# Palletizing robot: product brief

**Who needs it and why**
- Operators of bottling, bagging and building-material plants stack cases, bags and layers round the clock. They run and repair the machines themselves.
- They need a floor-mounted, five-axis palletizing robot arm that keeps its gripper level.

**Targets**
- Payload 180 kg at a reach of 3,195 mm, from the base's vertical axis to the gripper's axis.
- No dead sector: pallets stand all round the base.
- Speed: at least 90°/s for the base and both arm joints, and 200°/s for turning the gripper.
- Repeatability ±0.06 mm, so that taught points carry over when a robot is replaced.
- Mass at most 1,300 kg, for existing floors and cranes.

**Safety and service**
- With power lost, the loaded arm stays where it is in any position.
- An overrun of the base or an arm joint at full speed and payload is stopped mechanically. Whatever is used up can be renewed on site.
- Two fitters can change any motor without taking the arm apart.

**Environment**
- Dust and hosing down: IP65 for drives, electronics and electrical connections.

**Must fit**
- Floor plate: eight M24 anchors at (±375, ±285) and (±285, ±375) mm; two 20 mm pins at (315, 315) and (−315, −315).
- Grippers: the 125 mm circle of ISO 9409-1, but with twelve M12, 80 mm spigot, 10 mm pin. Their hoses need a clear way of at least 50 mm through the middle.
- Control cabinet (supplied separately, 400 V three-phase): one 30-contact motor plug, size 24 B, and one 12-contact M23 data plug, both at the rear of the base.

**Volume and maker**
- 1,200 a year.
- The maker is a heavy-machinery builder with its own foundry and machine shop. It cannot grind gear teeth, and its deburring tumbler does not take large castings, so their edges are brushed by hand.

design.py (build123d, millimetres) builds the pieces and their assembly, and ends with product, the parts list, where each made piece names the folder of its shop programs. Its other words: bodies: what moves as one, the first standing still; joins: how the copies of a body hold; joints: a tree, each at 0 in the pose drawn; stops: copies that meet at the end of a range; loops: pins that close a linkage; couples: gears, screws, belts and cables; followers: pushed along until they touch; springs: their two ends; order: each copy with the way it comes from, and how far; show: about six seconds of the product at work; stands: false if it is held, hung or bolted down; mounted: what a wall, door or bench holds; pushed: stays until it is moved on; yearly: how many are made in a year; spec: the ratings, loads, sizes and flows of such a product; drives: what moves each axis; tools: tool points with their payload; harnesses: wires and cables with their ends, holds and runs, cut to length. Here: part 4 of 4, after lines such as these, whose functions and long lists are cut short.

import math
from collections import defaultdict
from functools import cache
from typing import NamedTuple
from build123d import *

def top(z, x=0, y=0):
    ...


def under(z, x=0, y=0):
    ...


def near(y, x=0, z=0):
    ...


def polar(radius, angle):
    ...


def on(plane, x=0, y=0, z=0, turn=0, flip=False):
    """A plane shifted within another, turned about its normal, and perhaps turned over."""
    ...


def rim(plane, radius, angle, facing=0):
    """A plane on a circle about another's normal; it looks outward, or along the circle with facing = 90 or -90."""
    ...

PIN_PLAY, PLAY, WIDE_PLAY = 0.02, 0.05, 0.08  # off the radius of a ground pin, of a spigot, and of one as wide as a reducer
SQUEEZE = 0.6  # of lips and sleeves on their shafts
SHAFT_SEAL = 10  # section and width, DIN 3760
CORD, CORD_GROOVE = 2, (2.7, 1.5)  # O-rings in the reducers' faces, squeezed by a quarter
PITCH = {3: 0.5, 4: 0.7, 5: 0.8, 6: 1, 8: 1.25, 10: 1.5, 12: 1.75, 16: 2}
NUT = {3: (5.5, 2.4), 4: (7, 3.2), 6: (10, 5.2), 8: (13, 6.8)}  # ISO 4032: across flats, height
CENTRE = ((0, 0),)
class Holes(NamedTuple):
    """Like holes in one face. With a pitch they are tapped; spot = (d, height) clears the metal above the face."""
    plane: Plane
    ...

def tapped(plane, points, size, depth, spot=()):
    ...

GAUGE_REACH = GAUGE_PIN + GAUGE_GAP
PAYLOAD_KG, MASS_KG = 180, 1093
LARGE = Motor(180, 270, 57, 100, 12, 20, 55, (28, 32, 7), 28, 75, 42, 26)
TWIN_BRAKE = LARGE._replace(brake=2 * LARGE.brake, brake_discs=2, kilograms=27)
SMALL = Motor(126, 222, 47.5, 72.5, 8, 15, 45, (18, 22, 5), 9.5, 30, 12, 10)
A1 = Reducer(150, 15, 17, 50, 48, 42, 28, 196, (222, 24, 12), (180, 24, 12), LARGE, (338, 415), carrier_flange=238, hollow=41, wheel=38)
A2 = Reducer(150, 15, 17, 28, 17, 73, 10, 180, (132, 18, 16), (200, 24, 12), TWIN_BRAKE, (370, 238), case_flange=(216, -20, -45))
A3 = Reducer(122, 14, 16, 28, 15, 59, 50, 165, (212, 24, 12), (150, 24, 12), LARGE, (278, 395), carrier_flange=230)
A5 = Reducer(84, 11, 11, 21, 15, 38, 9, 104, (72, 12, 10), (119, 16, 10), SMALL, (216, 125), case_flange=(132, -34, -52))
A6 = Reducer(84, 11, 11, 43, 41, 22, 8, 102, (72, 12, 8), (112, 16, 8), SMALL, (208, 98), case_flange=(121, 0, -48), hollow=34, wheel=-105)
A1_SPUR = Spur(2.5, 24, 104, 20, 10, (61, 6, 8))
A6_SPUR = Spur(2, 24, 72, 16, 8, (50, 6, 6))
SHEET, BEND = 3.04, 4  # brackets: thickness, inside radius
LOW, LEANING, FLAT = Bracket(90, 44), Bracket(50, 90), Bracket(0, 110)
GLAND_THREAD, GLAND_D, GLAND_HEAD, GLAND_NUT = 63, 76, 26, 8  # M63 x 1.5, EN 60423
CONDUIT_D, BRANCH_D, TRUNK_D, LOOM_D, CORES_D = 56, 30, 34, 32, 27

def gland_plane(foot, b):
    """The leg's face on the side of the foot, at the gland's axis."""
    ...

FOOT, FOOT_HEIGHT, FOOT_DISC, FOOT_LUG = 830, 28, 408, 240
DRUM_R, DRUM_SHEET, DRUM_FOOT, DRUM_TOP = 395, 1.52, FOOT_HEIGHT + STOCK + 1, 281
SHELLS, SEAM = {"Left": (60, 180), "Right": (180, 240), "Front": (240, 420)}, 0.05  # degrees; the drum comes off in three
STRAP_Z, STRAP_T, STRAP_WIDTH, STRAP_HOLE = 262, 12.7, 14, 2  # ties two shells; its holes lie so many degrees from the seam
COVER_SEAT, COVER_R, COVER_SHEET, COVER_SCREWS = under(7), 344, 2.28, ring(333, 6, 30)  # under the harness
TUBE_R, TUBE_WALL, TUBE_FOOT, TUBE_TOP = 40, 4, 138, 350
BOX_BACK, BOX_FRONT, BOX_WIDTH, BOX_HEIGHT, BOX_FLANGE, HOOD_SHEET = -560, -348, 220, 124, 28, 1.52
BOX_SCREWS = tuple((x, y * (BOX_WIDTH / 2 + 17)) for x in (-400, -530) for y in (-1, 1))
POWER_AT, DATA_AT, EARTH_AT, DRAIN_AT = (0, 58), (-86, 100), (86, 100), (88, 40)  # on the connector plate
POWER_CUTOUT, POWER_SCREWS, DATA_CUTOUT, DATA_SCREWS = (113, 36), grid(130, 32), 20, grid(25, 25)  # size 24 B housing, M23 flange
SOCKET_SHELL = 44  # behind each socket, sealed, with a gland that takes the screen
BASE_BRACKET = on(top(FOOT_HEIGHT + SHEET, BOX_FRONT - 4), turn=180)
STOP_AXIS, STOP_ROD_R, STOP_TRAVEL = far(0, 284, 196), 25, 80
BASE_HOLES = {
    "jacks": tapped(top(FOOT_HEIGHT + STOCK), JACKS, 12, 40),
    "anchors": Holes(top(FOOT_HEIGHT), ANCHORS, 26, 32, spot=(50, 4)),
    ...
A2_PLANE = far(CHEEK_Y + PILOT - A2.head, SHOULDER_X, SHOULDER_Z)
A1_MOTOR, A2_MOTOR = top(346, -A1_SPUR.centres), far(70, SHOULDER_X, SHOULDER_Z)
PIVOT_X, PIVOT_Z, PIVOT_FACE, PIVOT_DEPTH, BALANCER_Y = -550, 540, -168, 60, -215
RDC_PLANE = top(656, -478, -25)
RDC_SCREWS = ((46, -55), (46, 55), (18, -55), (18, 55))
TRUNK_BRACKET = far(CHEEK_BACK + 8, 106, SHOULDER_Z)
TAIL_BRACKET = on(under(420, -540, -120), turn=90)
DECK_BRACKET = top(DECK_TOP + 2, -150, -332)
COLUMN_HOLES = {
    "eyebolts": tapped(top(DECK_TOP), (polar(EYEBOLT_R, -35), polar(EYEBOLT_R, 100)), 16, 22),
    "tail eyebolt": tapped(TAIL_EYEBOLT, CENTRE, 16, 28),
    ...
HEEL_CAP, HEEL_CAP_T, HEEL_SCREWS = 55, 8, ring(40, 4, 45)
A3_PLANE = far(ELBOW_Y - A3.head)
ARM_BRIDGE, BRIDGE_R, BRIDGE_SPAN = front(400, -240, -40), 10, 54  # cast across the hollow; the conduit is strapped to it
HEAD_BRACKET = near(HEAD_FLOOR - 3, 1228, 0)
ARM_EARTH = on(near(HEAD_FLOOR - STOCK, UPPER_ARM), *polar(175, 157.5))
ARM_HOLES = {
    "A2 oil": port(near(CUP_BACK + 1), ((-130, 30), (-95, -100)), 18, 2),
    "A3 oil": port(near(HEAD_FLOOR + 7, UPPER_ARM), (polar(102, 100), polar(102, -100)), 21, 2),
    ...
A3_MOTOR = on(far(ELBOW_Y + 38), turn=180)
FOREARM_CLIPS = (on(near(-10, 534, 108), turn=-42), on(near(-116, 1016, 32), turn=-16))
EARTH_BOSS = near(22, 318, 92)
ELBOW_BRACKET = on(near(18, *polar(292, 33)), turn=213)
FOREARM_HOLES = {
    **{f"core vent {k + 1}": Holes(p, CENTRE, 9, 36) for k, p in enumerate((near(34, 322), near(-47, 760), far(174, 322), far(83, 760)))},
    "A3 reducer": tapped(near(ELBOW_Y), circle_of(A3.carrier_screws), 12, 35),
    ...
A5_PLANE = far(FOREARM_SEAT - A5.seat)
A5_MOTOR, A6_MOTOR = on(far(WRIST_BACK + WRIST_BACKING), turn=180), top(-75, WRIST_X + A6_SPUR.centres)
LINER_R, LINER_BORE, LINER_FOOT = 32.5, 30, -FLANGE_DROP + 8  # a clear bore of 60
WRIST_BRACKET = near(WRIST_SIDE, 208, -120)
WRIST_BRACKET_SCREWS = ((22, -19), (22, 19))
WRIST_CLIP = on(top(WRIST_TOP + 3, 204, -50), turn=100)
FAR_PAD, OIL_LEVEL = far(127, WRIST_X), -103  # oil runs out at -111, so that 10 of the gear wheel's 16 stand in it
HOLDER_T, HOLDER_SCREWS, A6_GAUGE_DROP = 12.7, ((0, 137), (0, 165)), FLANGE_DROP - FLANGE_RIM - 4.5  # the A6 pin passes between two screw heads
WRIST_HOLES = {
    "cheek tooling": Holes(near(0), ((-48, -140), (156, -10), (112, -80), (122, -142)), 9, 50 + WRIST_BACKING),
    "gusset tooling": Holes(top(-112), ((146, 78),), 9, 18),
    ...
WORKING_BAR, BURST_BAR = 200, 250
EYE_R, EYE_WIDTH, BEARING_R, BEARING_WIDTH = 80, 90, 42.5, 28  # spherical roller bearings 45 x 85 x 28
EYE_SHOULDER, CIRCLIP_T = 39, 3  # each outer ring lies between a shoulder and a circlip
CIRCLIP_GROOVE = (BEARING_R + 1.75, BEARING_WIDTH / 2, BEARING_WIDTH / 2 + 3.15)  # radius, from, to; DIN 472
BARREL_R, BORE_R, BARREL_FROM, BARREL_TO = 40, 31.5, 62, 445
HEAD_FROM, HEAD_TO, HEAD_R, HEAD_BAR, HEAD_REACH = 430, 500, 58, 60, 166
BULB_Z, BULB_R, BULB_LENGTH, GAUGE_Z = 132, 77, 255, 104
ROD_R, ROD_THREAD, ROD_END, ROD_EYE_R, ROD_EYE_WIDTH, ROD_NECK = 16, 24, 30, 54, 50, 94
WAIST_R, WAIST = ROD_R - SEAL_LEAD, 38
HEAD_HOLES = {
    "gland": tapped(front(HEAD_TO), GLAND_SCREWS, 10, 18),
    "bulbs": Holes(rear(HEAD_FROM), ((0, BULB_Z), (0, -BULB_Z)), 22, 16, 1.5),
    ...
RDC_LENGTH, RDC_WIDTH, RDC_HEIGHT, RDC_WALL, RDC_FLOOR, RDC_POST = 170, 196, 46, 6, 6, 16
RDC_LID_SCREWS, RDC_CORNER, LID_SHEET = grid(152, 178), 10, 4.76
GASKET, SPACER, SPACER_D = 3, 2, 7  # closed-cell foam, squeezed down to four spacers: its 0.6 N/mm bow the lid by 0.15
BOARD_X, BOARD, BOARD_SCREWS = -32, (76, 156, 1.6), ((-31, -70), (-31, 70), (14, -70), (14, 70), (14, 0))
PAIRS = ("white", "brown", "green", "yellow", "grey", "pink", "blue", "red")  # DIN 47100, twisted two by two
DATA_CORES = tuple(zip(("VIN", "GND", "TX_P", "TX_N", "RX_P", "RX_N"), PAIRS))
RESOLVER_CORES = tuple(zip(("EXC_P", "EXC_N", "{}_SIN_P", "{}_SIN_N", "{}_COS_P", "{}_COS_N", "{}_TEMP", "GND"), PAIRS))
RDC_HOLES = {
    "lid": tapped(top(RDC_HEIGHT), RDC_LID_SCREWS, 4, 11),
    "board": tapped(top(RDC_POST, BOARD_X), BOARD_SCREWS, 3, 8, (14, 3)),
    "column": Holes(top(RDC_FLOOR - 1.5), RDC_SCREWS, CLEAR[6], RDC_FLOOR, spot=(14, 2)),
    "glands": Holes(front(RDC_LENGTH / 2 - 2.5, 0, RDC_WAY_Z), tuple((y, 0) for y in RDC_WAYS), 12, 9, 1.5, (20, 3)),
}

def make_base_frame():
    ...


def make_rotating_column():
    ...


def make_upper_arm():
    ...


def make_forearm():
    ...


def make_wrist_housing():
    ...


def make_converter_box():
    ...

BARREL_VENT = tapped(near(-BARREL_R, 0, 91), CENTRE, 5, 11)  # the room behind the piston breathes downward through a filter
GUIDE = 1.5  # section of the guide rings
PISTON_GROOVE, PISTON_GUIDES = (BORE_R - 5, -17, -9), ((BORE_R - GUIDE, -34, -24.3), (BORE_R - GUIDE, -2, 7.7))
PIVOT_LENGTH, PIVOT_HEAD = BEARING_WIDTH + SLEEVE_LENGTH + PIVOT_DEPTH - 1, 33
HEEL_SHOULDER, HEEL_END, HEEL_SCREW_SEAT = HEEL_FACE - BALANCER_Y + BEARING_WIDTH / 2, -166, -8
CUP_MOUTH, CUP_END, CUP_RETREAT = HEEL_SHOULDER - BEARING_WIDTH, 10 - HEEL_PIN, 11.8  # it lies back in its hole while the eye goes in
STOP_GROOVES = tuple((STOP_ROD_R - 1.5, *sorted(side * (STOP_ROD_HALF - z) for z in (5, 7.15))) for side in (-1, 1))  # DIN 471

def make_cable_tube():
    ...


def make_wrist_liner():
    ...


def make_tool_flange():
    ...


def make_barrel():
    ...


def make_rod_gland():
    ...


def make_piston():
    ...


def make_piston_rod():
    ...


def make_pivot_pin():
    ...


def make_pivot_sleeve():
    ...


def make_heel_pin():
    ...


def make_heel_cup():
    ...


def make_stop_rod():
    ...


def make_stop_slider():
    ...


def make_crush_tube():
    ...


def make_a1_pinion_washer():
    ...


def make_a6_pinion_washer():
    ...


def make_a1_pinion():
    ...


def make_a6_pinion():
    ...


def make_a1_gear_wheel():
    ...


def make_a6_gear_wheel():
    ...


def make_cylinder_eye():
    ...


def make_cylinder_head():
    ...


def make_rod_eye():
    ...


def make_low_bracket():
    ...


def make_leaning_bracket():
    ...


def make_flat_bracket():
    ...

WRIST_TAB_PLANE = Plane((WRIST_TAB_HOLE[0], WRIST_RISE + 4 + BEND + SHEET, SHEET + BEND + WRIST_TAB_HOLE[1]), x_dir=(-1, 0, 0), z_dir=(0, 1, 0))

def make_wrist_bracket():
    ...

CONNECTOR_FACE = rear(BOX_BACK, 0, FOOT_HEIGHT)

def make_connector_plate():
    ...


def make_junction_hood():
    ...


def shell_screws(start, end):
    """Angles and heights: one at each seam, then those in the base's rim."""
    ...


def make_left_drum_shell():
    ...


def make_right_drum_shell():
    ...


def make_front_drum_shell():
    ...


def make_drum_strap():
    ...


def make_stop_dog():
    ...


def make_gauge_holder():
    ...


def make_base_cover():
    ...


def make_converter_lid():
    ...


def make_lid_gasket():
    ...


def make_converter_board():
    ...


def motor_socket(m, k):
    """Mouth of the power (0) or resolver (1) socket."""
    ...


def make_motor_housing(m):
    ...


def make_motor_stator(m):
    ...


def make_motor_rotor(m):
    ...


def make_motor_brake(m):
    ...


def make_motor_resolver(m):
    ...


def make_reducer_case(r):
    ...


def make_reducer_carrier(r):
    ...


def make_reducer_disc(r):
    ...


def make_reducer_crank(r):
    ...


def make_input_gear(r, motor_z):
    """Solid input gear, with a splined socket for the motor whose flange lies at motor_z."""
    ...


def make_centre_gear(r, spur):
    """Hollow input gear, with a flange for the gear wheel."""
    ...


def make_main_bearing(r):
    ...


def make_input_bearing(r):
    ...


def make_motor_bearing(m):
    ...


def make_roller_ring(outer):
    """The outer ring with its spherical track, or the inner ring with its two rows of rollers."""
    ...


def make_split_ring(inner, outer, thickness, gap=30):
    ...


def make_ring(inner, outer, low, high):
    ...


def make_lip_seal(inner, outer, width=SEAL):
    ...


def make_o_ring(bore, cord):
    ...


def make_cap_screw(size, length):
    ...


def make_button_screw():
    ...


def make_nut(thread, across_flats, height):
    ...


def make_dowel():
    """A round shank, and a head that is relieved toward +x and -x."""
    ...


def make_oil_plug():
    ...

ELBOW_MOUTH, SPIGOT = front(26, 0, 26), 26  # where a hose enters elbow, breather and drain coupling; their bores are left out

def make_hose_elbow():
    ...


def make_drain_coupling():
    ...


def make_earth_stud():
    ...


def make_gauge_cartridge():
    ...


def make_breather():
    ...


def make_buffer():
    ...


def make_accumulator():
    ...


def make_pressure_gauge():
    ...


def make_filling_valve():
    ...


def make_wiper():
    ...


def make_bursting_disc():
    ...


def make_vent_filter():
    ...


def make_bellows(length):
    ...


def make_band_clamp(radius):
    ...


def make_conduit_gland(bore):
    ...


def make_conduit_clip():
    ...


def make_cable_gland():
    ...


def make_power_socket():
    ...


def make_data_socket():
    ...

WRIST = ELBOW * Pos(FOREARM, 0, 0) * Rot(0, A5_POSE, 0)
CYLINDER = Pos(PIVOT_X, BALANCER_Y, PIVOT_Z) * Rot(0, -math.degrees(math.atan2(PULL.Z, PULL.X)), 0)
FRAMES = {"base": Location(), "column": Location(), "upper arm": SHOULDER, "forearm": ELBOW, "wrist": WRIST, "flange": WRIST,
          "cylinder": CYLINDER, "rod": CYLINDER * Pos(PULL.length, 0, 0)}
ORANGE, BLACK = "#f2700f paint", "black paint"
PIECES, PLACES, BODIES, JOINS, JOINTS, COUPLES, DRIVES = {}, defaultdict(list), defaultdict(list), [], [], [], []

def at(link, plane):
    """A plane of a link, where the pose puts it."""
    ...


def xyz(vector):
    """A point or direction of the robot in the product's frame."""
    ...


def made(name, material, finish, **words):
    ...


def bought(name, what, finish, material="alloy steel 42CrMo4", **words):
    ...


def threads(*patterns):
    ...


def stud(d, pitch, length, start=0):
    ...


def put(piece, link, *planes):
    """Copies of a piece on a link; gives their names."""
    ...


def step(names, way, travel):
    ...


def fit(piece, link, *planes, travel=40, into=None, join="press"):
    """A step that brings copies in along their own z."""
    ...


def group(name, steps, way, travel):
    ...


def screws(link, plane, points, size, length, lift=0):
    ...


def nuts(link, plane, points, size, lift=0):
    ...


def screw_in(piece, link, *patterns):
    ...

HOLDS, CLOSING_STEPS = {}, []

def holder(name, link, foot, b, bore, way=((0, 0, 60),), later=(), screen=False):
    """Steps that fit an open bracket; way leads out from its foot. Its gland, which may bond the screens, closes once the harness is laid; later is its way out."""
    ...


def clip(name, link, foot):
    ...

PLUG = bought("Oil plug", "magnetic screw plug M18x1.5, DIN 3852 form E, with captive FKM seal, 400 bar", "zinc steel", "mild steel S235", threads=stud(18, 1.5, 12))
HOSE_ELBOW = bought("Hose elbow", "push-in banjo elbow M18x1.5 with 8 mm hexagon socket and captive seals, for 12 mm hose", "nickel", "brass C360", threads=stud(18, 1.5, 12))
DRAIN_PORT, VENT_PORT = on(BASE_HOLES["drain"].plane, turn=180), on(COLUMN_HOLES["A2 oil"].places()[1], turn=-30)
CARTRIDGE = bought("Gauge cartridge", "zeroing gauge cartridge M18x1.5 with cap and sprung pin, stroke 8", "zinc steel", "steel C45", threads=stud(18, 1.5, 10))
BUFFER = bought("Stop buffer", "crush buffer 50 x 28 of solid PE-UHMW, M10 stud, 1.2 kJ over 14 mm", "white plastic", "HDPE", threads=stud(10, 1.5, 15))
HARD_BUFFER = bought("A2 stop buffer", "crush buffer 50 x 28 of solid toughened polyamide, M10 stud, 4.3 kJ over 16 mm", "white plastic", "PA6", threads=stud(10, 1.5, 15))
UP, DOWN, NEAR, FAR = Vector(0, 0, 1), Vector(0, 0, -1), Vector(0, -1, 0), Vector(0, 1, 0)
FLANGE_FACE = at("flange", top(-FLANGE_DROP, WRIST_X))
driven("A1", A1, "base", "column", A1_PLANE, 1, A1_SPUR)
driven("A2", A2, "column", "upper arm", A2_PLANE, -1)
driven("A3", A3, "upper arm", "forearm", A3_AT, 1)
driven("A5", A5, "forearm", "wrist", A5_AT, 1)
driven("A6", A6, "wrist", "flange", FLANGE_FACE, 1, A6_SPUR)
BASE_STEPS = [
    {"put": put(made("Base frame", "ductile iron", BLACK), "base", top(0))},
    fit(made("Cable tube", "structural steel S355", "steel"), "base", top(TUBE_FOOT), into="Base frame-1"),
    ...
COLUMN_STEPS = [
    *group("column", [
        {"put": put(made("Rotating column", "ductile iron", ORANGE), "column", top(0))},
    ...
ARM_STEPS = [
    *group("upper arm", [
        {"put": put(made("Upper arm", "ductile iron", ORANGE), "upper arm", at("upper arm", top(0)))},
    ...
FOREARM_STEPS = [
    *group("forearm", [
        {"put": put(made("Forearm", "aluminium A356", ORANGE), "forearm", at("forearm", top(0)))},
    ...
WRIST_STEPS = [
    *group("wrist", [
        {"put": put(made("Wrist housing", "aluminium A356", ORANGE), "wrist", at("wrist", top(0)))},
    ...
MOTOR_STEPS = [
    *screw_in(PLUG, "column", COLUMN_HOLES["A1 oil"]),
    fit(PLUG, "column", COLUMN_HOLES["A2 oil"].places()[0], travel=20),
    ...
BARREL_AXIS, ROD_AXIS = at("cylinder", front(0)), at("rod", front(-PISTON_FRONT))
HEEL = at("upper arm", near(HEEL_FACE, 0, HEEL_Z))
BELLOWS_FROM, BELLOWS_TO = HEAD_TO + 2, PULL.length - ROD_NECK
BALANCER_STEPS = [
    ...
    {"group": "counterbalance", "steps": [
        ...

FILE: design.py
        *screw_in(bought("Bursting disc", f"bursting disc plug M18x1.5 with captive seal, {BURST_BAR} bar", "zinc steel", "stainless steel 316", threads=stud(18, 1.5, 12)),
                  "cylinder", HEAD_HOLES["bursting disc"]),
        fit(bought("Vent filter", "sintered bronze vent filter M5", "brass", "brass C360", threads=stud(5, PITCH[5], 5)), "cylinder",
            Plane(BARREL_AXIS.location * BARREL_VENT.plane.location), travel=10),
        *screw_in(bought("Accumulator", "diaphragm accumulator 3 l, nitrogen at 135 bar, 250 bar, M22x1.5 with captive seal", BLACK, threads=stud(22, 1.5, 13)), "cylinder", HEAD_HOLES["bulbs"]),
        fit(bought("Pressure gauge", "back-entry pressure gauge 63, 0 to 400 bar, M12x1.5 with captive seal", "stainless steel", "stainless steel 304", grams=210, threads=stud(12, 1.5, 11)),
            "cylinder", at("cylinder", HEAD_HOLES["gauge"].places()[0])),
        fit(bought("Filling valve", "hydraulic test coupling M12x1.5 with captive seal and cap", "zinc steel", threads=stud(12, 1.5, 11)), "cylinder", at("cylinder", HEAD_HOLES["gauge"].places()[1]))]},
    fit(made("Heel cup", "alloy steel 42CrMo4", "blackened steel", threads=threads(tapped(top(HEEL_END - 1), CENTRE, 16, HEEL_END - 1 - CUP_END))), "upper arm", HEEL, travel=220),
    {"put": ["@counterbalance"], "path": [xyz((-130, 0, 20)), xyz(NEAR * 500)], "aside": {"Heel cup-1": xyz(FAR * CUP_RETREAT)}},
    fit(made("Pivot pin", "alloy steel 42CrMo4", "blackened steel"), "column", near(BALANCER_Y - BEARING_WIDTH / 2, PIVOT_X, PIVOT_Z), travel=170),
    screws("column", near(BALANCER_Y - BEARING_WIDTH / 2, PIVOT_X, PIVOT_Z), CENTRE, 12, 160, PIVOT_HEAD - 12),
    fit(made("Heel pin", "alloy steel 42CrMo4", "zinc steel"), "upper arm", HEEL, travel=220),
    screws("upper arm", HEEL, HEEL_SCREWS, 8, 20, HEEL_CAP_T),
    screws("upper arm", HEEL, CENTRE, 16, 180, HEEL_SCREW_SEAT),
]
JOINS += [["Cylinder head-1", "Barrel-1", "weld"], ["Tube seal-1", "Rotating column-1", "press"]]

BOARD_PLANE = on(RDC_PLANE, BOARD_X, 0, RDC_POST)
RDC_GLANDS = [Plane(RDC_PLANE.location * p.location) for p in RDC_HOLES["glands"].places()]
TAB = Plane(WRIST * WRIST_BRACKET.location * WRIST_TAB_PLANE.location)
EARTH_STUD, DRAIN_OUTLET, LUG = on(CONNECTOR_FACE, *EARTH_AT), on(CONNECTOR_FACE, *DRAIN_AT), 1
FITTING_STEPS = [
    *screw_in(BUFFER, "column", COLUMN_HOLES["buffer"]),
    *screw_in(HARD_BUFFER, "upper arm", ARM_HOLES["A2 buffer"], ARM_HOLES["A2 rear buffer"]),
    *screw_in(BUFFER, "upper arm", ARM_HOLES["A3 buffer"]),
    *screw_in(BUFFER, "forearm", FOREARM_HOLES["A3 buffer"]),
    *screw_in(bought("Breather", "breather filter M18x1.5 for 12 mm hose", "black plastic", "PA6", grams=60, threads=stud(18, 1.5, 12)), "column", COLUMN_HOLES["breather"]),
    *screw_in(CARTRIDGE, "column", COLUMN_HOLES["A1 gauge"], COLUMN_HOLES["A2 gauge"]),
    *screw_in(CARTRIDGE, "forearm", FOREARM_HOLES["A3 gauge"]),
    *screw_in(CARTRIDGE, "wrist", WRIST_HOLES["A5 gauge"]),
    fit(made("Gauge holder", "structural steel S355", ORANGE), "wrist", at("wrist", FAR_PAD)),
    screws("wrist", at("wrist", FAR_PAD), HOLDER_SCREWS, 8, 25, HOLDER_T),
    fit(CARTRIDGE, "wrist", at("wrist", on(FAR_PAD, 0, A6_GAUGE_DROP, HOLDER_T)), travel=GAUGE_REACH),
]
JUNCTION_STEPS = [
    *group("connector plate", [
        {"put": put(made("Connector plate", "steel DC01", BLACK), "base", top(0))},
        fit(bought("Motor socket X30", "heavy-duty panel housing 24 B with modular insert, 30 contacts, 40 A, 690 V, IP65 rear shell with EMC gland", "grey paint", "aluminium A380"), "base", on(CONNECTOR_FACE, *POWER_AT)),
        screws("base", on(CONNECTOR_FACE, *POWER_AT), POWER_SCREWS, 4, 12, 4),
        nuts("base", on(CONNECTOR_FACE, *POWER_AT, -SHEET, flip=True), POWER_SCREWS, 4),
        fit(bought("Data socket X31", "M23 flange socket, 12 contacts, IP67 rear shell with EMC gland", "nickel", "brass C360"), "base", on(CONNECTOR_FACE, *DATA_AT)),
        screws("base", on(CONNECTOR_FACE, *DATA_AT), DATA_SCREWS, 3, 10, 3),
        nuts("base", on(CONNECTOR_FACE, *DATA_AT, -SHEET, flip=True), DATA_SCREWS, 3),
        fit(bought("Drain coupling", "capped bulkhead coupling M18x1.5 for 12 mm hose", "nickel", "brass C360", threads=stud(18, 1.5, 12)), "base", DRAIN_OUTLET),
        fit(bought("Coupling nut", "lock nut M18x1.5", "nickel", "brass C360", threads=threads(Holes(top(6), CENTRE, 18, 6, 1.5))), "base", on(DRAIN_OUTLET, z=-SHEET, flip=True)),
        fit("Earth stud", "base", on(EARTH_STUD, z=19)),  # the outer pair of nuts takes the cabinet's 16 mm2 conductor
        *(nuts("base", EARTH_STUD, CENTRE, 8, lift) for lift in (0, NUT[8][1])),
        *(nuts("base", on(EARTH_STUD, z=-SHEET, flip=True), CENTRE, 8, lift) for lift in (0, NUT[8][1] + LUG))], Vector(-1, 0, 0), 120),
    *holder("base", "base", BASE_BRACKET, LOW, CORES_D, later=((0, 0, 100), (0, -500, 0)), screen=True),
]
HOLDER_STEPS = [
    *holder("tail", "column", TAIL_BRACKET, LOW, CONDUIT_D),
    *holder("deck", "column", DECK_BRACKET, LOW, CONDUIT_D),
    *holder("head", "upper arm", HEAD_BRACKET, LEANING, CONDUIT_D, ((0, 0, 10), (60, 0, 0), (0, 0, 220)), ((0, 92, 0), (190, 0, 0), (0, 0, 220))),
    *holder("elbow", "forearm", ELBOW_BRACKET, LEANING, CONDUIT_D),
    screws("forearm", at("forearm", EARTH_BOSS), CENTRE, 6, 16, 2 * LUG),
    screws("upper arm", at("upper arm", ARM_EARTH), CENTRE, 6, 12, LUG),
    fit(made("Wrist bracket", "steel DC01", "zinc steel"), "wrist", at("wrist", WRIST_BRACKET)),
    screws("wrist", at("wrist", WRIST_BRACKET), WRIST_BRACKET_SCREWS, 8, 16, SHEET),
    fit(made("Converter box", "aluminium A356", BLACK), "column", RDC_PLANE),
    fit(bought("Sealing ring", "flat sealing ring DIN 7603 6 x 10 x 1, copper", "copper", "copper"), "column", *(on(RDC_PLANE, x, y, RDC_FLOOR - 1.5) for x, y in RDC_SCREWS)),
    screws("column", RDC_PLANE, RDC_SCREWS, 6, 16, RDC_FLOOR - 0.5),
    fit(made("Converter board", "FR4", "green"), "column", BOARD_PLANE),
    screws("column", BOARD_PLANE, BOARD_SCREWS, 3, 8, BOARD[2]),
    fit(bought("Cable gland", "EMC screw-in gland M12x1.5 for 4 to 6 mm cable, screen contact all round, captive O-ring", "nickel", "brass C360", threads=stud(12, 1.5, 6)), "column", *RDC_GLANDS, travel=12),
]
CLOSING_STEPS += [
    *clip("upper clip", "forearm", at("forearm", FOREARM_CLIPS[0])),
    *clip("lower clip", "forearm", at("forearm", FOREARM_CLIPS[1])),
    *clip("wrist clip", "wrist", on(TAB, turn=80)),
    nuts("wrist", on(TAB, z=-SHEET, flip=True), CENTRE, 8),
    *clip("drum clip", "wrist", at("wrist", WRIST_CLIP)),
]
COVER_STEPS = [
    fit(made("Lid gasket", "foam", "black rubber"), "column", on(RDC_PLANE, z=RDC_HEIGHT)),
    fit(bought("Lid spacer", "spacer 4.3 x 7 x 2", "nickel", "brass C360"), "column", *(on(RDC_PLANE, x, y, RDC_HEIGHT) for x, y in RDC_LID_SCREWS)),
    fit(made("Converter lid", "aluminium 5052-H32", BLACK), "column", on(RDC_PLANE, z=RDC_HEIGHT + SPACER)),
    screws("column", RDC_PLANE, RDC_LID_SCREWS, 4, 16, RDC_HEIGHT + SPACER + LID_SHEET),
    step(put(made("Junction hood", "steel DC01", BLACK), "base", top(0)), Vector(-1, 0, 0), 260),
    screws("base", top(FOOT_HEIGHT), BOX_SCREWS, 6, 12, SHEET + HOOD_SHEET),
    nuts("base", under(FOOT_HEIGHT), BOX_SCREWS[2:], 6),
    fit(made("Base cover", "steel DC01", BLACK), "base", COVER_SEAT, travel=10),
    fit("Button screw", "base", *BASE_HOLES["cover"].places(COVER_SHEET), travel=14),
]


def shell(side, way, straps):
    """One shell of the drum, brought in sideways; straps: the ends (0, 1) that bring a strap with them."""
    def screw(angle, z):
        return fit("Button screw", "base", rim(top(z), DRUM_R + 0.05, angle), travel=14)

    places = shell_screws(*SHELLS[side])
    steps = [{"put": put(made(f"{side} drum shell", "steel DC01", BLACK), "base", top(0))}]
    for k in straps:
        seat = on(top(STRAP_Z - STRAP_T / 2), turn=SHELLS[side][k])
        steps += [step(put(made("Drum strap", "structural steel S355", "zinc steel"), "base", seat), -seat.x_dir, 20), screw(*places[k])]
    first = group(f"{side.lower()} shell", steps, way, 450) if straps else [step(steps[0]["put"], way, 450)]
    return [*first, *(screw(*place) for k, place in enumerate(places) if k not in straps)]


DRUM_STEPS = [*shell("Left", FAR, (0, 1)), *shell("Right", NEAR, (1,)), *shell("Front", Vector(polar(1, sum(SHELLS["Front"]) / 2)), ())]
PIECES.update({"Washer M10": {"bought": "ISO7089 M10"}, "Earth stud": {"bought": "ROD M8x40"}, "Button screw": {"bought": "ISO7380 M6x12", "finish": "blackened steel"}})
# Every screw, the piston and the rod eye go in with threadlocker; the reducers' screws are of grade 12.9.
# In the two A356-T6 castings they are tightened to 38 kN (M10) and 55 kN (M12); the threads there strip at 85 and 148 kN.
ORDER = [*BASE_STEPS, *JUNCTION_STEPS, *COLUMN_STEPS, *ARM_STEPS, *FOREARM_STEPS, *WRIST_STEPS, *MOTOR_STEPS,
         *FITTING_STEPS, *BALANCER_STEPS, *HOLDER_STEPS, *CLOSING_STEPS, *COVER_STEPS, *DRUM_STEPS]

# ---------------------------------------------------------------- wiring
# The cabinet (400 V three-phase) holds the servo amplifiers, the brake outputs and the two-channel stop circuit, which cuts both.
# 560 V link, X30: A1, A2, A3 take 14 A over a cycle (18 A rated, 50 A peak) through 4 x 4 + 2 x 1; A5, A6 take 6 A (19 A peak) through 6 x 1.5.
# 24 V brakes, X30: 1 A each, on two cores of the motor's cable; springs close them without current.
# 24 V logic, X31: 0.2 A to the converter board (fuse 1 A), which makes 12 V and 3.3 V and answers over RS-422.
# Its plug J1 is a JST XH 6, which fits none of the resolvers' PH 8 sockets; both pairs have a TVS array there.
# Resolvers and PT1000: one screened cable of four pairs from each motor to J2 ... J6 of that board.
# Earth: a core in each motor cable, which also earths column and wrist, and 6 mm2 from the stud on the connector plate to the forearm and on to the upper arm.
# Screens: plug shells at the motors, EMC glands at the converter box. The motor cables' jackets and screens end in the trunk's EMC gland; from there
# their cores run loose, greased, in one wide sleeve with a copper braid, which the base's EMC gland and the shell of X30 take on to the cabinet.
# A1 twists this stretch, which hangs free: 370 degrees a metre if only its upright half turns, where the cores bear 700 and the data cable 375.
# The inserts of X30 and X31 pass down the cable tube as single modules, and are then clipped into their housings.
# Paint is masked under the lugs, the motors, the EMC glands and their brackets, and where plate, hood and drum meet the base.
MOTORS = {"A1": (LARGE, "column", A1_MOTOR), "A2": (TWIN_BRAKE, "column", A2_MOTOR), "A3": (LARGE, "forearm", A3_MOTOR),
          "A5": (SMALL, "wrist", A5_MOTOR), "A6": (SMALL, "wrist", A6_MOTOR)}
THICK, THIN = "conduit 44", "conduit 23"
TIE, BOND = at("upper arm", on(ARM_BRIDGE, 0, BRIDGE_R + 30)), at("forearm", EARTH_BOSS)
JACKETS = on(gland_plane(TRUNK_BRACKET, FLAT), z=-14)
HOLDS["foot"] = {"tie": "Upper arm-1", "at": xyz(TIE.origin), "along": xyz(TIE.z_dir)}


def way(link, *points):
    return [xyz((FRAMES[link] * Pos(*p)).position) for p in points]


def end(copy, by, plane, **words):
    return {"on": copy, "by": by, "at": xyz(plane.origin), "out": xyz(plane.z_dir), "row": xyz(plane.x_dir), **words}


def earth(copy, size, face, out):
    return {"on": copy, "by": f"ring M{size}", "at": xyz(face.origin), "out": xyz(out), "row": xyz(face.z_dir)}


def motor_end(axis, k):
    m, link, seat = MOTORS[axis]
    mouth = Plane(at(link, seat).location * motor_socket(m, k).location)
    return {f"{axis} {('power', 'resolver')[k]}": end(f"{axis} motor housing-1", ("M23 6", "M23 12")[k], mouth, keyed="inserts differ")}


def power_cores(axis):
    """Net, contact of X30, pin at the motor, mm2, colour, amps."""
    size, brake, amps = (1.5, 1.5, 6) if MOTORS[axis][0] is SMALL else (4, 1, 14)
    cores = (("U", size, "brown", amps), ("V", size, "black", amps), ("PE", size, "green-yellow", 0), ("BRAKE+", brake, "red", 1), ("BRAKE-", brake, "blue", 1), ("W", size, "grey", amps))
    first = 6 * list(MOTORS).index(axis)
    return [(net if net == "PE" else f"{axis}_{net}", str(first + k), str(k), *rest) for k, (net, *rest) in enumerate(cores, 1)]


def power_cable(axis):
    size = power_cores(axis)[0][3]
    return {"kind": f"6x{size} screened robot cable 600 V", "d": 13 if size == 4 else 10, "from": "jackets", "to": f"{axis} power",  # the large ones are 4 x 4 + 2 x 1
            "cores": [[net, contact, pin, colour if mm2 == size else f"{colour} {mm2} mm2", amps] for net, contact, pin, mm2, colour, amps in power_cores(axis)]}


def loose_cores(axis):
    return [[net, f"X30.{contact}", f"jackets.{contact}", f"{mm2} mm2 {colour} flex 600 V", amps] for net, contact, _, mm2, colour, amps in power_cores(axis)]


def harness(name, signals, ends=(), holds=(), runs=(), wires=(), cables=()):
    """signals: for "data" or an axis, the run that leads to its gland in the converter box."""
    ends, holds, runs, cables = dict(ends), dict(holds), list(runs), list(cables)
    for source, run in signals.items():
        k = ["data", *MOTORS].index(source)
        plug, gland = f"J{k + 1}", f"gland {k + 1}"
        keyed = "each socket stands in line with its own gland" if k else "another series and pin count than the resolvers' plugs"
        ends.update({plug: {"board": "Converter board-1", "ref": plug, "fitted_in_place": True, "keyed": keyed}},
                    **(motor_end(source, 1) if k else {}))
        holds[gland] = {"by": f"Cable gland-{k + 1}", "at": xyz(on(RDC_GLANDS[k], z=7).origin), "along": xyz(RDC_GLANDS[k].z_dir)}
        runs += [[*run, gland], [gland, 83, plug]]
        pins = {net.format(source): str(pin) for pin, (net, _) in enumerate(RESOLVER_CORES if k else DATA_CORES, 1)}
        cables.append({"kind": f"{len(pins)}x0.14 screened robot cable, twisted pairs", "d": 5.4 if k else 4.8, "from": f"{source} resolver" if k else "X31", "to": plug,
                       "cores": [[net, pin, pin, colour, 0.1 if k else 0.2] for (net, pin), colour in zip(pins.items(), PAIRS)]})
    return {"name": name, "after": "Cable gland-1", "ends": ends, "holds": holds, "runs": runs, "wires": list(wires), "cables": cables}


def hose(name, elbow, port_face, fitting, fitting_face, length, *points):
    ends = {"port": end(elbow, "fitting", Plane(port_face.location * ELBOW_MOUTH.location)), "outlet": end(fitting, "fitting", on(fitting_face, z=-SPIGOT, flip=True))}
    return {"name": name, "after": "Cable gland-1", "ends": ends, "holds": {}, "runs": [["port", length, *map(xyz, points), "outlet"]],
            "cables": [{"kind": "PU hose 12x9", "d": 12, "from": "port", "to": "outlet"}]}


HARNESSES = [
    harness(
        "Cable set",
        {"data": ["trunk", 570, *way("column", (-12, 135, 685), (-65, 150, 695), (-130, 55, 705), (-230, -70, 690))],
         **{axis: ["floor", 650 - s, *way("column", (-95, 180 + s, 425), (-80, 185 + s, 520), (-130, 160 + s, 640), (-240, 50 + 3 * s, 680))]
            for axis, s in (("A3", -8), ("A5", 0), ("A6", 8))}},
        ends={"X30": end("Connector plate-1", "heavy-duty 30", on(CONNECTOR_FACE, *POWER_AT, -SOCKET_SHELL, flip=True), drawn="Motor socket X30-1", amps=40, fitted_in_place=True),
              "X31": end("Connector plate-1", "M23 12", on(CONNECTOR_FACE, *DATA_AT, -SOCKET_SHELL, flip=True), drawn="Data socket X31-1", fitted_in_place=True),
              "jackets": {"body": "column", "by": "strip", "at": xyz(JACKETS.origin), "along": xyz(JACKETS.z_dir)},
              "stud": earth("Nut M8-3", 8, on(EARTH_STUD, z=-SHEET - NUT[8][1], flip=True), FAR),
              "bond": earth("Forearm-1", 6, BOND, BOND.y_dir),
              "second bond": earth("Forearm-1", 6, on(BOND, z=LUG), on(BOND, turn=50).y_dir),
              "arm bond": earth("Upper arm-1", 6, at("upper arm", ARM_EARTH), -at("upper arm", ARM_EARTH).x_dir),
              **{name: e for axis in MOTORS for name, e in motor_end(axis, 0).items()}},
        holds=HOLDS,
        runs=[
            {"via": ["X30", 164, "base"], "cover": "sleeve"}, ["X31", 200, "base"], ["stud", 230, *way("base", (-520, -45, 128), (-450, -22, 104)), "base"],
            {"via": ["base", 975, *way("base", (-230, 0, 62), (-110, 0, 42), (-25, 0, 68), (0, 0, 130), (0, 0, 300), (0, -20, 480), (-2, -26, 610)), "jackets"], "cover": "sleeve"},
            ["jackets", 20, "trunk"],
            ["trunk", 380, *way("column", (50, 180, 660), (150, 240, 590)), "A2 power"],
            {"via": ["trunk", 490, *way("column", (-4, 175, 635), (-4, 195, 540), (-25, 170, 440)), "floor"], "cover": "braid"},
            ["floor", 350, *way("column", (-260, 150, 402), (-325, 128, 475)), "A1 power"],
            {"via": ["floor", 515, *way("column", (-260, 130, 390), (-350, 65, 388), (-450, 30, 380), (-525, -35, 371)), "tail"], "cover": "braid"},
            {"via": ["tail", 520, *way("column", (-500, -240, 358), (-380, -312, 350)), "deck"], "cover": THICK},
            {"via": ["deck", 1110, *way("column", (-20, -328, 342), (150, -305, 372), (250, -275, 460), (290, -250, 575), (385, -240, 690)), "foot"], "cover": THICK},
            {"via": ["foot", 795, *way("upper arm", (650, -232, 0), (950, -195, 0), (1080, -168, 0)), "head"], "cover": THICK},
            {"via": ["head", 700, *way("upper arm", (1290, -295, 20), (1440, -292, -15)), *way("forearm", (205, -165, 140)), "elbow"], "cover": THICK},
            ["elbow", 530, *way("forearm", (332, 20, 226), (315, 130, 222), (255, 228, 168), (170, 260, 116)), "A3 power"],
            ["elbow", 575, *way("forearm", (335, 20, 240), (322, 140, 236), (265, 255, 172), (170, 297, 116)), "A3 resolver"],
            ["elbow", 165, *way("forearm", (335, -12, 185), (325, 10, 140)), "bond"],
            ["elbow", 175, *way("forearm", (330, -22, 175), (292, 5, 125)), "second bond"],
            ["arm bond", 195, *way("upper arm", (1120, -150, 62), (1112, -165, 25)), "head"],
            {"via": ["elbow", 283, *way("forearm", (355, -20, 205), (430, -20, 168)), "upper clip"], "cover": THIN},
            {"via": ["upper clip", 523, *way("forearm", (646, -58, 40), (850, -104, 18)), "lower clip"], "cover": THIN},
            {"via": ["lower clip", 550, *way("wrist", (-100, -190, 20), (-5, -250, -52), (125, -255, -62)), "wrist clip"], "cover": THIN},
            {"via": ["wrist clip", 140, "drum clip"], "cover": THIN},
            ["drum clip", 385, *way("wrist", (208, 55, -45), (196, 150, 5), (155, 206, 68)), "A5 power"],
            ["drum clip", 420, *way("wrist", (208, 60, -58), (200, 175, -5), (150, 245, 70)), "A5 resolver"],
            ["drum clip", 270, *way("wrist", (212, 25, -40), (205, 65, 15), (235, 82, 65)), "A6 power"],
            ["drum clip", 300, *way("wrist", (215, 15, -30), (200, 52, 40), (235, 80, 105)), "A6 resolver"]],
        wires=[*(["PE", f"{a}.1", f"{b}.1", "6 mm2 green-yellow flex"] for a, b in (("stud", "bond"), ("second bond", "arm bond"))),
               *(core for axis in MOTORS for core in loose_cores(axis))],
        cables=map(power_cable, MOTORS)),
    harness("A1 resolver lead", {"A1": ["A1 resolver", 300, *way("column", (-298, 75, 595), (-295, -15, 645), (-330, -62, 675))]}),
    harness("A2 resolver lead", {"A2": ["A2 resolver", 830, *way("column", (175, 285, 600), (90, 200, 715), (-40, 90, 740), (-200, -15, 715))]}),
    hose("A1 drain hose", "Hose elbow-1", DRAIN_PORT, "Drain coupling-1", DRAIN_OUTLET, 425, (-230, -52, 102), (-310, -60, 90), (-400, -80, 74)),
    hose("A2 vent hose", "Hose elbow-2", VENT_PORT, "Breather-1", COLUMN_HOLES["breather"].plane, 145, (425, 112, 838)),
]


def copies(piece, shape):
    return [place * shape for place in PLACES[piece]]


if __name__ == "__main__":
    assembly = Compound(children=[
        *copies("Base frame", make_base_frame()),  # Base frame
        *copies("Cable tube", make_cable_tube()),  # Cable tube
        *copies("Rotating column", make_rotating_column()),  # Rotating column
        *copies("A1 gear wheel", make_a1_gear_wheel()),  # A1 gear wheel
        *copies("Upper arm", make_upper_arm()),  # Upper arm
        *copies("Forearm", make_forearm()),  # Forearm
        *copies("Wrist housing", make_wrist_housing()),  # Wrist housing
        *copies("A6 gear wheel", make_a6_gear_wheel()),  # A6 gear wheel
        *copies("Tool flange", make_tool_flange()),  # Tool flange
        *copies("Wrist liner", make_wrist_liner()),  # Wrist liner
        *copies("Flat bracket", make_flat_bracket()),  # Flat bracket
        *copies("Low bracket", make_low_bracket()),  # Low bracket
        *copies("A1 pinion", make_a1_pinion()),  # A1 pinion
        *copies("A1 pinion washer", make_a1_pinion_washer()),  # A1 pinion washer
        *copies("A6 pinion", make_a6_pinion()),  # A6 pinion
        *copies("A6 pinion washer", make_a6_pinion_washer()),  # A6 pinion washer
        *copies("Cylinder eye", make_cylinder_eye()),  # Cylinder eye
        *copies("Barrel", make_barrel()),  # Barrel
        *copies("Cylinder head", make_cylinder_head()),  # Cylinder head
        *copies("Piston rod", make_piston_rod()),  # Piston rod
        *copies("Piston", make_piston()),  # Piston
        *copies("Rod gland", make_rod_gland()),  # Rod gland
        *copies("Rod eye", make_rod_eye()),  # Rod eye
        *copies("Pivot sleeve", make_pivot_sleeve()),  # Pivot sleeve
        *copies("Pivot pin", make_pivot_pin()),  # Pivot pin
        *copies("Heel pin", make_heel_pin()),  # Heel pin
        *copies("Heel cup", make_heel_cup()),  # Heel cup
        *copies("Stop rod", make_stop_rod()),  # Stop rod
        *copies("Stop slider", make_stop_slider()),  # Stop slider
        *copies("Crush tube", make_crush_tube()),  # Crush tube
        *copies("Stop dog", make_stop_dog()),  # Stop dog
        *copies("Gauge holder", make_gauge_holder()),  # Gauge holder
        *copies("Connector plate", make_connector_plate()),  # Connector plate
        *copies("Leaning bracket", make_leaning_bracket()),  # Leaning bracket
        *copies("Wrist bracket", make_wrist_bracket()),  # Wrist bracket
        *copies("Converter box", make_converter_box()),  # Converter box
        *copies("Converter board", make_converter_board()),  # Converter board
        *copies("Lid gasket", make_lid_gasket()),  # Lid gasket
        *copies("Converter lid", make_converter_lid()),  # Converter lid
        *copies("Junction hood", make_junction_hood()),  # Junction hood
        *copies("Base cover", make_base_cover()),  # Base cover
        *copies("Left drum shell", make_left_drum_shell()),  # Left drum shell
        *copies("Drum strap", make_drum_strap()),  # Drum strap
        *copies("Right drum shell", make_right_drum_shell()),  # Right drum shell
        *copies("Front drum shell", make_front_drum_shell()),  # Front drum shell
        *copies("Dowel", make_dowel()),  # Dowel
        *copies("Hose elbow", make_hose_elbow()),  # Hose elbow
        *copies("Tube seal", make_lip_seal(TUBE_R, TUBE_R + SHAFT_SEAL, SHAFT_SEAL)),  # Tube seal
        *copies("A1 reducer case", make_reducer_case(A1)),  # A1 reducer case
        *copies("A1 reducer carrier", make_reducer_carrier(A1)),  # A1 reducer carrier
        *copies("A1 main bearing", make_main_bearing(A1)),  # A1 main bearing
        *copies("A1 output seal", make_lip_seal(A1.hub, A1.hub + A1.race)),  # A1 output seal
        *copies("A1 cycloid disc", make_reducer_disc(A1)),  # A1 cycloid disc
        *copies("A1 eccentric shaft", make_reducer_crank(A1)),  # A1 eccentric shaft
        *copies("A1 input bearing", make_input_bearing(A1)),  # A1 input bearing
        *copies("A1 centre gear", make_centre_gear(A1, A1_SPUR)),  # A1 centre gear
        *copies("A1 case O-ring", make_o_ring(A1.rings[0], CORD)),  # A1 case O-ring
        *copies("A1 carrier O-ring", make_o_ring(A1.rings[1], CORD)),  # A1 carrier O-ring
        *copies("A2 reducer case", make_reducer_case(A2)),  # A2 reducer case
        *copies("A2 reducer carrier", make_reducer_carrier(A2)),  # A2 reducer carrier
        *copies("A2 main bearing", make_main_bearing(A2)),  # A2 main bearing
        *copies("A2 output seal", make_lip_seal(A2.hub, A2.hub + A2.race)),  # A2 output seal
        *copies("A2 cycloid disc", make_reducer_disc(A2)),  # A2 cycloid disc
        *copies("A2 eccentric shaft", make_reducer_crank(A2)),  # A2 eccentric shaft
        *copies("A2 input bearing", make_input_bearing(A2)),  # A2 input bearing
        *copies("A2 input gear", make_input_gear(A2, A2_MOTOR.origin.Y - A2_PLANE.origin.Y)),  # A2 input gear
        *copies("A2 case O-ring", make_o_ring(A2.rings[0], CORD)),  # A2 case O-ring
        *copies("A2 carrier O-ring", make_o_ring(A2.rings[1], CORD)),  # A2 carrier O-ring
        *copies("A3 reducer case", make_reducer_case(A3)),  # A3 reducer case
        *copies("A3 reducer carrier", make_reducer_carrier(A3)),  # A3 reducer carrier
        *copies("A3 main bearing", make_main_bearing(A3)),  # A3 main bearing
        *copies("A3 output seal", make_lip_seal(A3.hub, A3.hub + A3.race)),  # A3 output seal
        *copies("A3 cycloid disc", make_reducer_disc(A3)),  # A3 cycloid disc
        *copies("A3 eccentric shaft", make_reducer_crank(A3)),  # A3 eccentric shaft
        *copies("A3 input bearing", make_input_bearing(A3)),  # A3 input bearing
        *copies("A3 input gear", make_input_gear(A3, A3_MOTOR.origin.Y - A3_PLANE.origin.Y)),  # A3 input gear
        *copies("A3 case O-ring", make_o_ring(A3.rings[0], CORD)),  # A3 case O-ring
        *copies("A3 carrier O-ring", make_o_ring(A3.rings[1], CORD)),  # A3 carrier O-ring
        *copies("A5 reducer case", make_reducer_case(A5)),  # A5 reducer case
        *copies("A5 reducer carrier", make_reducer_carrier(A5)),  # A5 reducer carrier
        *copies("A5 main bearing", make_main_bearing(A5)),  # A5 main bearing
        *copies("A5 output seal", make_lip_seal(A5.hub, A5.hub + A5.race)),  # A5 output seal
        *copies("A5 cycloid disc", make_reducer_disc(A5)),  # A5 cycloid disc
        *copies("A5 eccentric shaft", make_reducer_crank(A5)),  # A5 eccentric shaft
        *copies("A5 input bearing", make_input_bearing(A5)),  # A5 input bearing
        *copies("A5 input gear", make_input_gear(A5, A5_MOTOR.origin.Y - A5_PLANE.origin.Y)),  # A5 input gear
        *copies("A5 case O-ring", make_o_ring(A5.rings[0], CORD)),  # A5 case O-ring
        *copies("A5 carrier O-ring", make_o_ring(A5.rings[1], CORD)),  # A5 carrier O-ring
        *copies("Liner seal", make_lip_seal(LINER_R, LINER_R + SHAFT_SEAL, SHAFT_SEAL)),  # Liner seal
        *copies("A6 reducer case", make_reducer_case(A6)),  # A6 reducer case
        *copies("A6 reducer carrier", make_reducer_carrier(A6)),  # A6 reducer carrier
        *copies("A6 main bearing", make_main_bearing(A6)),  # A6 main bearing
        *copies("A6 output seal", make_lip_seal(A6.hub, A6.hub + A6.race)),  # A6 output seal
        *copies("A6 cycloid disc", make_reducer_disc(A6)),  # A6 cycloid disc
        *copies("A6 eccentric shaft", make_reducer_crank(A6)),  # A6 eccentric shaft
        *copies("A6 input bearing", make_input_bearing(A6)),  # A6 input bearing
        *copies("A6 centre gear", make_centre_gear(A6, A6_SPUR)),  # A6 centre gear
        *copies("A6 case O-ring", make_o_ring(A6.rings[0], CORD)),  # A6 case O-ring
        *copies("A6 carrier O-ring", make_o_ring(A6.rings[1], CORD)),  # A6 carrier O-ring
        *copies("Oil plug", make_oil_plug()),  # Oil plug
        *copies("Conduit gland 34", make_conduit_gland(TRUNK_D)),  # Conduit gland 34
        *copies("Gland nut", make_nut(GLAND_THREAD, 75, GLAND_NUT)),  # Gland nut
        *copies("Conduit gland 32", make_conduit_gland(LOOM_D)),  # Conduit gland 32
        *copies("Conduit gland 27", make_conduit_gland(CORES_D)),  # Conduit gland 27
        *copies("A1 motor housing", make_motor_housing(A1.motor)),  # A1 motor housing
        *copies("A1 motor stator", make_motor_stator(A1.motor)),  # A1 motor stator
        *copies("A1 motor rotor", make_motor_rotor(A1.motor)),  # A1 motor rotor
        *copies("A1 motor bearing", make_motor_bearing(A1.motor)),  # A1 motor bearing
        *copies("A1 motor seal", make_lip_seal(A1.motor.shaft, A1.motor.shaft + 10)),  # A1 motor seal
        *copies("A1 motor brake", make_motor_brake(A1.motor)),  # A1 motor brake
        *copies("A1 motor resolver", make_motor_resolver(A1.motor)),  # A1 motor resolver
        *copies("Motor O-ring 180", make_o_ring(2 * LARGE.pilot + 5, 3)),  # Motor O-ring 180
        *copies("A2 motor housing", make_motor_housing(A2.motor)),  # A2 motor housing
        *copies("A2 motor stator", make_motor_stator(A2.motor)),  # A2 motor stator
        *copies("A2 motor rotor", make_motor_rotor(A2.motor)),  # A2 motor rotor
        *copies("A2 motor bearing", make_motor_bearing(A2.motor)),  # A2 motor bearing
        *copies("A2 motor seal", make_lip_seal(A2.motor.shaft, A2.motor.shaft + 10)),  # A2 motor seal
        *copies("A2 motor brake", make_motor_brake(A2.motor)),  # A2 motor brake
        *copies("A2 motor resolver", make_motor_resolver(A2.motor)),  # A2 motor resolver
        *copies("A3 motor housing", make_motor_housing(A3.motor)),  # A3 motor housing
        *copies("A3 motor stator", make_motor_stator(A3.motor)),  # A3 motor stator
        *copies("A3 motor rotor", make_motor_rotor(A3.motor)),  # A3 motor rotor
        *copies("A3 motor bearing", make_motor_bearing(A3.motor)),  # A3 motor bearing
        *copies("A3 motor seal", make_lip_seal(A3.motor.shaft, A3.motor.shaft + 10)),  # A3 motor seal
        *copies("A3 motor brake", make_motor_brake(A3.motor)),  # A3 motor brake
        *copies("A3 motor resolver", make_motor_resolver(A3.motor)),  # A3 motor resolver
        *copies("A5 motor housing", make_motor_housing(A5.motor)),  # A5 motor housing
        *copies("A5 motor stator", make_motor_stator(A5.motor)),  # A5 motor stator
        *copies("A5 motor rotor", make_motor_rotor(A5.motor)),  # A5 motor rotor
        *copies("A5 motor bearing", make_motor_bearing(A5.motor)),  # A5 motor bearing
        *copies("A5 motor seal", make_lip_seal(A5.motor.shaft, A5.motor.shaft + 10)),  # A5 motor seal
        *copies("A5 motor brake", make_motor_brake(A5.motor)),  # A5 motor brake
        *copies("A5 motor resolver", make_motor_resolver(A5.motor)),  # A5 motor resolver
        *copies("Motor O-ring 126", make_o_ring(2 * SMALL.pilot + 5, 3)),  # Motor O-ring 126
        *copies("A6 motor housing", make_motor_housing(A6.motor)),  # A6 motor housing
        *copies("A6 motor stator", make_motor_stator(A6.motor)),  # A6 motor stator
        *copies("A6 motor rotor", make_motor_rotor(A6.motor)),  # A6 motor rotor
        *copies("A6 motor bearing", make_motor_bearing(A6.motor)),  # A6 motor bearing
        *copies("A6 motor seal", make_lip_seal(A6.motor.shaft, A6.motor.shaft + 10)),  # A6 motor seal
        *copies("A6 motor brake", make_motor_brake(A6.motor)),  # A6 motor brake
        *copies("A6 motor resolver", make_motor_resolver(A6.motor)),  # A6 motor resolver
        *copies("Piston seal", make_ring(PISTON_GROOVE[0], BORE_R + SQUEEZE, *PISTON_GROOVE[1:])),  # Piston seal
        *copies("Gland O-ring", make_o_ring(60, 3)),  # Gland O-ring
        *copies("Rod seal", make_lip_seal(ROD_R, ROD_R + 5, 7)),  # Rod seal
        *copies("Wiper", make_wiper()),  # Wiper
        *copies("Rod O-ring", make_o_ring(27, 3)),  # Rod O-ring
        *copies("Rod guide ring", make_split_ring(ROD_R + PIN_PLAY, ROD_R + GUIDE, 9.5, 3)),  # Rod guide ring
        *copies("Piston guide ring", make_split_ring(BORE_R - GUIDE, BORE_R - PIN_PLAY, 9.5, 3)),  # Piston guide ring
        *copies("Eye circlip", make_split_ring(BEARING_R - 5, CIRCLIP_GROOVE[0], CIRCLIP_T)),  # Eye circlip
        *copies("Rod circlip", make_split_ring(STOP_GROOVES[0][0], STOP_ROD_R + 3.5, 2)),  # Rod circlip
        *copies("Bursting disc", make_bursting_disc()),  # Bursting disc
        *copies("Vent filter", make_vent_filter()),  # Vent filter
        *copies("Washer M10", make_ring(5.25, 10, 0, 2)),  # Washer M10
        *copies("Lid spacer", make_ring(2.15, SPACER_D / 2, 0, SPACER)),  # Lid spacer
        *copies("Bellows", make_bellows(BELLOWS_TO - BELLOWS_FROM)),  # Bellows
        *copies("Collar clamp", make_band_clamp(HEAD_R + 3)),  # Collar clamp
        *copies("Cuff clamp", make_band_clamp(WAIST_R + 4)),  # Cuff clamp
        *copies("Eye bearing outer ring", make_roller_ring(outer=True)),  # Eye bearing outer ring
        *copies("Eye bearing inner ring", make_roller_ring(outer=False)),  # Eye bearing inner ring
        *copies("Accumulator", make_accumulator()),  # Accumulator
        *copies("Pressure gauge", make_pressure_gauge()),  # Pressure gauge
        *copies("Filling valve", make_filling_valve()),  # Filling valve
        *copies("Stop buffer", make_buffer()),  # Stop buffer
        *copies("A2 stop buffer", make_buffer()),  # A2 stop buffer
        *copies("Breather", make_breather()),  # Breather
        *copies("Gauge cartridge", make_gauge_cartridge()),  # Gauge cartridge
        *copies("Motor socket X30", make_power_socket()),  # Motor socket X30
        *copies("Nut M4", make_nut(4, *NUT[4])),  # Nut M4
        *copies("Data socket X31", make_data_socket()),  # Data socket X31
        *copies("Nut M3", make_nut(3, *NUT[3])),  # Nut M3
        *copies("Drain coupling", make_drain_coupling()),  # Drain coupling
        *copies("Coupling nut", make_nut(18, 24, 6)),  # Coupling nut
        *copies("Earth stud", make_earth_stud()),  # Earth stud
        *copies("Nut M8", make_nut(8, *NUT[8])),  # Nut M8
        *copies("Conduit gland 56", make_conduit_gland(CONDUIT_D)),  # Conduit gland 56
        *copies("Conduit clip", make_conduit_clip()),  # Conduit clip
        *copies("Sealing ring", make_ring(3.1, 5, 0, 1)),  # Sealing ring
        *copies("Cable gland", make_cable_gland()),  # Cable gland
        *copies("Nut M6", make_nut(6, *NUT[6])),  # Nut M6
        *copies("Button screw", make_button_screw()),  # Button screw
        *copies("Screw M8x20", make_cap_screw(8, 20)),  # Screw M8x20
        *copies("Screw M12x45", make_cap_screw(12, 45)),  # Screw M12x45
        *copies("Screw M12x40", make_cap_screw(12, 40)),  # Screw M12x40
        *copies("Screw M16x45", make_cap_screw(16, 45)),  # Screw M16x45
        *copies("Screw M12x65", make_cap_screw(12, 65)),  # Screw M12x65
        *copies("Screw M12x80", make_cap_screw(12, 80)),  # Screw M12x80
        *copies("Screw M10x40", make_cap_screw(10, 40)),  # Screw M10x40
        *copies("Screw M16x180", make_cap_screw(16, 180)),  # Screw M16x180
        *copies("Screw M4x16", make_cap_screw(4, 16)),  # Screw M4x16
        *copies("Screw M10x55", make_cap_screw(10, 55)),  # Screw M10x55
        *copies("Screw M6x20", make_cap_screw(6, 20)),  # Screw M6x20
        *copies("Screw M8x65", make_cap_screw(8, 65)),  # Screw M8x65
        *copies("Screw M8x16", make_cap_screw(8, 16)),  # Screw M8x16
        *copies("Screw M12x25", make_cap_screw(12, 25)),  # Screw M12x25
        *copies("Screw M8x25", make_cap_screw(8, 25)),  # Screw M8x25
        *copies("Screw M10x30", make_cap_screw(10, 30)),  # Screw M10x30
        *copies("Screw M12x160", make_cap_screw(12, 160)),  # Screw M12x160
        *copies("Screw M4x12", make_cap_screw(4, 12)),  # Screw M4x12
        *copies("Screw M3x10", make_cap_screw(3, 10)),  # Screw M3x10
        *copies("Screw M6x16", make_cap_screw(6, 16)),  # Screw M6x16
        *copies("Screw M6x12", make_cap_screw(6, 12)),  # Screw M6x12
        *copies("Screw M3x8", make_cap_screw(3, 8)),  # Screw M3x8
    ])

product = {
    "name": "Five-axis palletizing robot, 180 kg, 3195 mm",
    "yearly": 1200,
    "pieces": PIECES,
    "bodies": dict(BODIES),
    "joins": JOINS,
    "joints": [
        *JOINTS,
        {"name": "balancer swing", "type": "hinge", "on": "column", "moves": "cylinder", "at": xyz(CYLINDER.position), "axis": xyz(FAR), "range": [-2, 25]},
        {"name": "balancer stroke", "type": "slide", "on": "cylinder", "moves": "rod", "at": xyz(ROD_AXIS.origin), "axis": xyz(ROD_AXIS.z_dir), "range": [-134, 129]},
        {"name": "A1 stop", "type": "slide", "on": "base", "moves": "stop slider", "at": xyz(STOP_AXIS.origin), "axis": xyz(STOP_AXIS.z_dir), "range": [-STOP_TRAVEL, STOP_TRAVEL]},
    ],
    "followers": [{"joint": "A1 stop", "between": ["Stop slider-1", "Stop dog-1"], "pushed": True}],
    "stops": [{"joint": "A1 stop", "at": side * STOP_TRAVEL, "between": [f"Crush tube-{k}", "Base frame-1"]} for k, side in ((1, -1), (2, 1))],
    "loops": [{"between": ["rod", "upper arm"], "at": xyz(FRAMES["rod"].position), "axis": xyz(FAR)}],
    # The spring is the nitrogen in the accumulators, which pulls the rod in; the bellows only stretches with it
    "springs": [{"copy": "Bellows-1", "from": ["cylinder", xyz(on(BARREL_AXIS, z=BELLOWS_FROM).origin)], "to": ["rod", xyz(on(BARREL_AXIS, z=BELLOWS_TO).origin)]}],
    "couples": COUPLES,
    "drives": DRIVES,
    "tools": [{"on": "Tool flange-1", "at": xyz(FLANGE_FACE.origin), "payload_kg": PAYLOAD_KG}],
    "harnesses": HARNESSES,
    "order": ORDER,
    "show": [
        {"move": {"A2": 8, "A3": 4, "A5": -12}, "seconds": 0.7},
        {"move": {"A2": -62, "A3": 22, "A5": 40}, "seconds": 1.3},
        {"move": {"A1": -100, "A6": 190}, "seconds": 1.4},
        {"move": {"A2": -14, "A3": 44, "A5": -30}, "seconds": 1},
        {"move": {"A2": -36, "A3": 0, "A5": 36}, "seconds": 0.8},
        {"move": {"A1": 0, "A2": 0, "A3": 0, "A5": 0, "A6": 0}, "seconds": 1.4},
    ],
    "stands": False,
    "mounted": ["Base frame-1"],
    "spec": {
        "grams": 1000 * MASS_KG,
        "ip": 65,  # of gearboxes, motors, converter box and both sides of every socket; hood, drum and the links' hollows only guard sheathed cables, and drain
        "mates": [["Tool flange-1", "PCD 125"]],
        "loads": [{"on": "Tool flange-1", "newtons": round(9.81 * PAYLOAD_KG), "way": [0, 0, -1], "at": xyz(FLANGE_FACE.origin)}, {"in": "Barrel-1", "bar": BURST_BAR}],
        "flows": [{"of": "hydraulic oil", "bar": WORKING_BAR, "in": way("cylinder", (HEAD_FROM, 0, (ROD_R + BORE_R) / 2))[0], "out": out, "bore": 8}
                  for out in way("cylinder", (HEAD_FROM - 100, 0, BULB_Z), (HEAD_FROM - 100, 0, -BULB_Z))],
    },
}
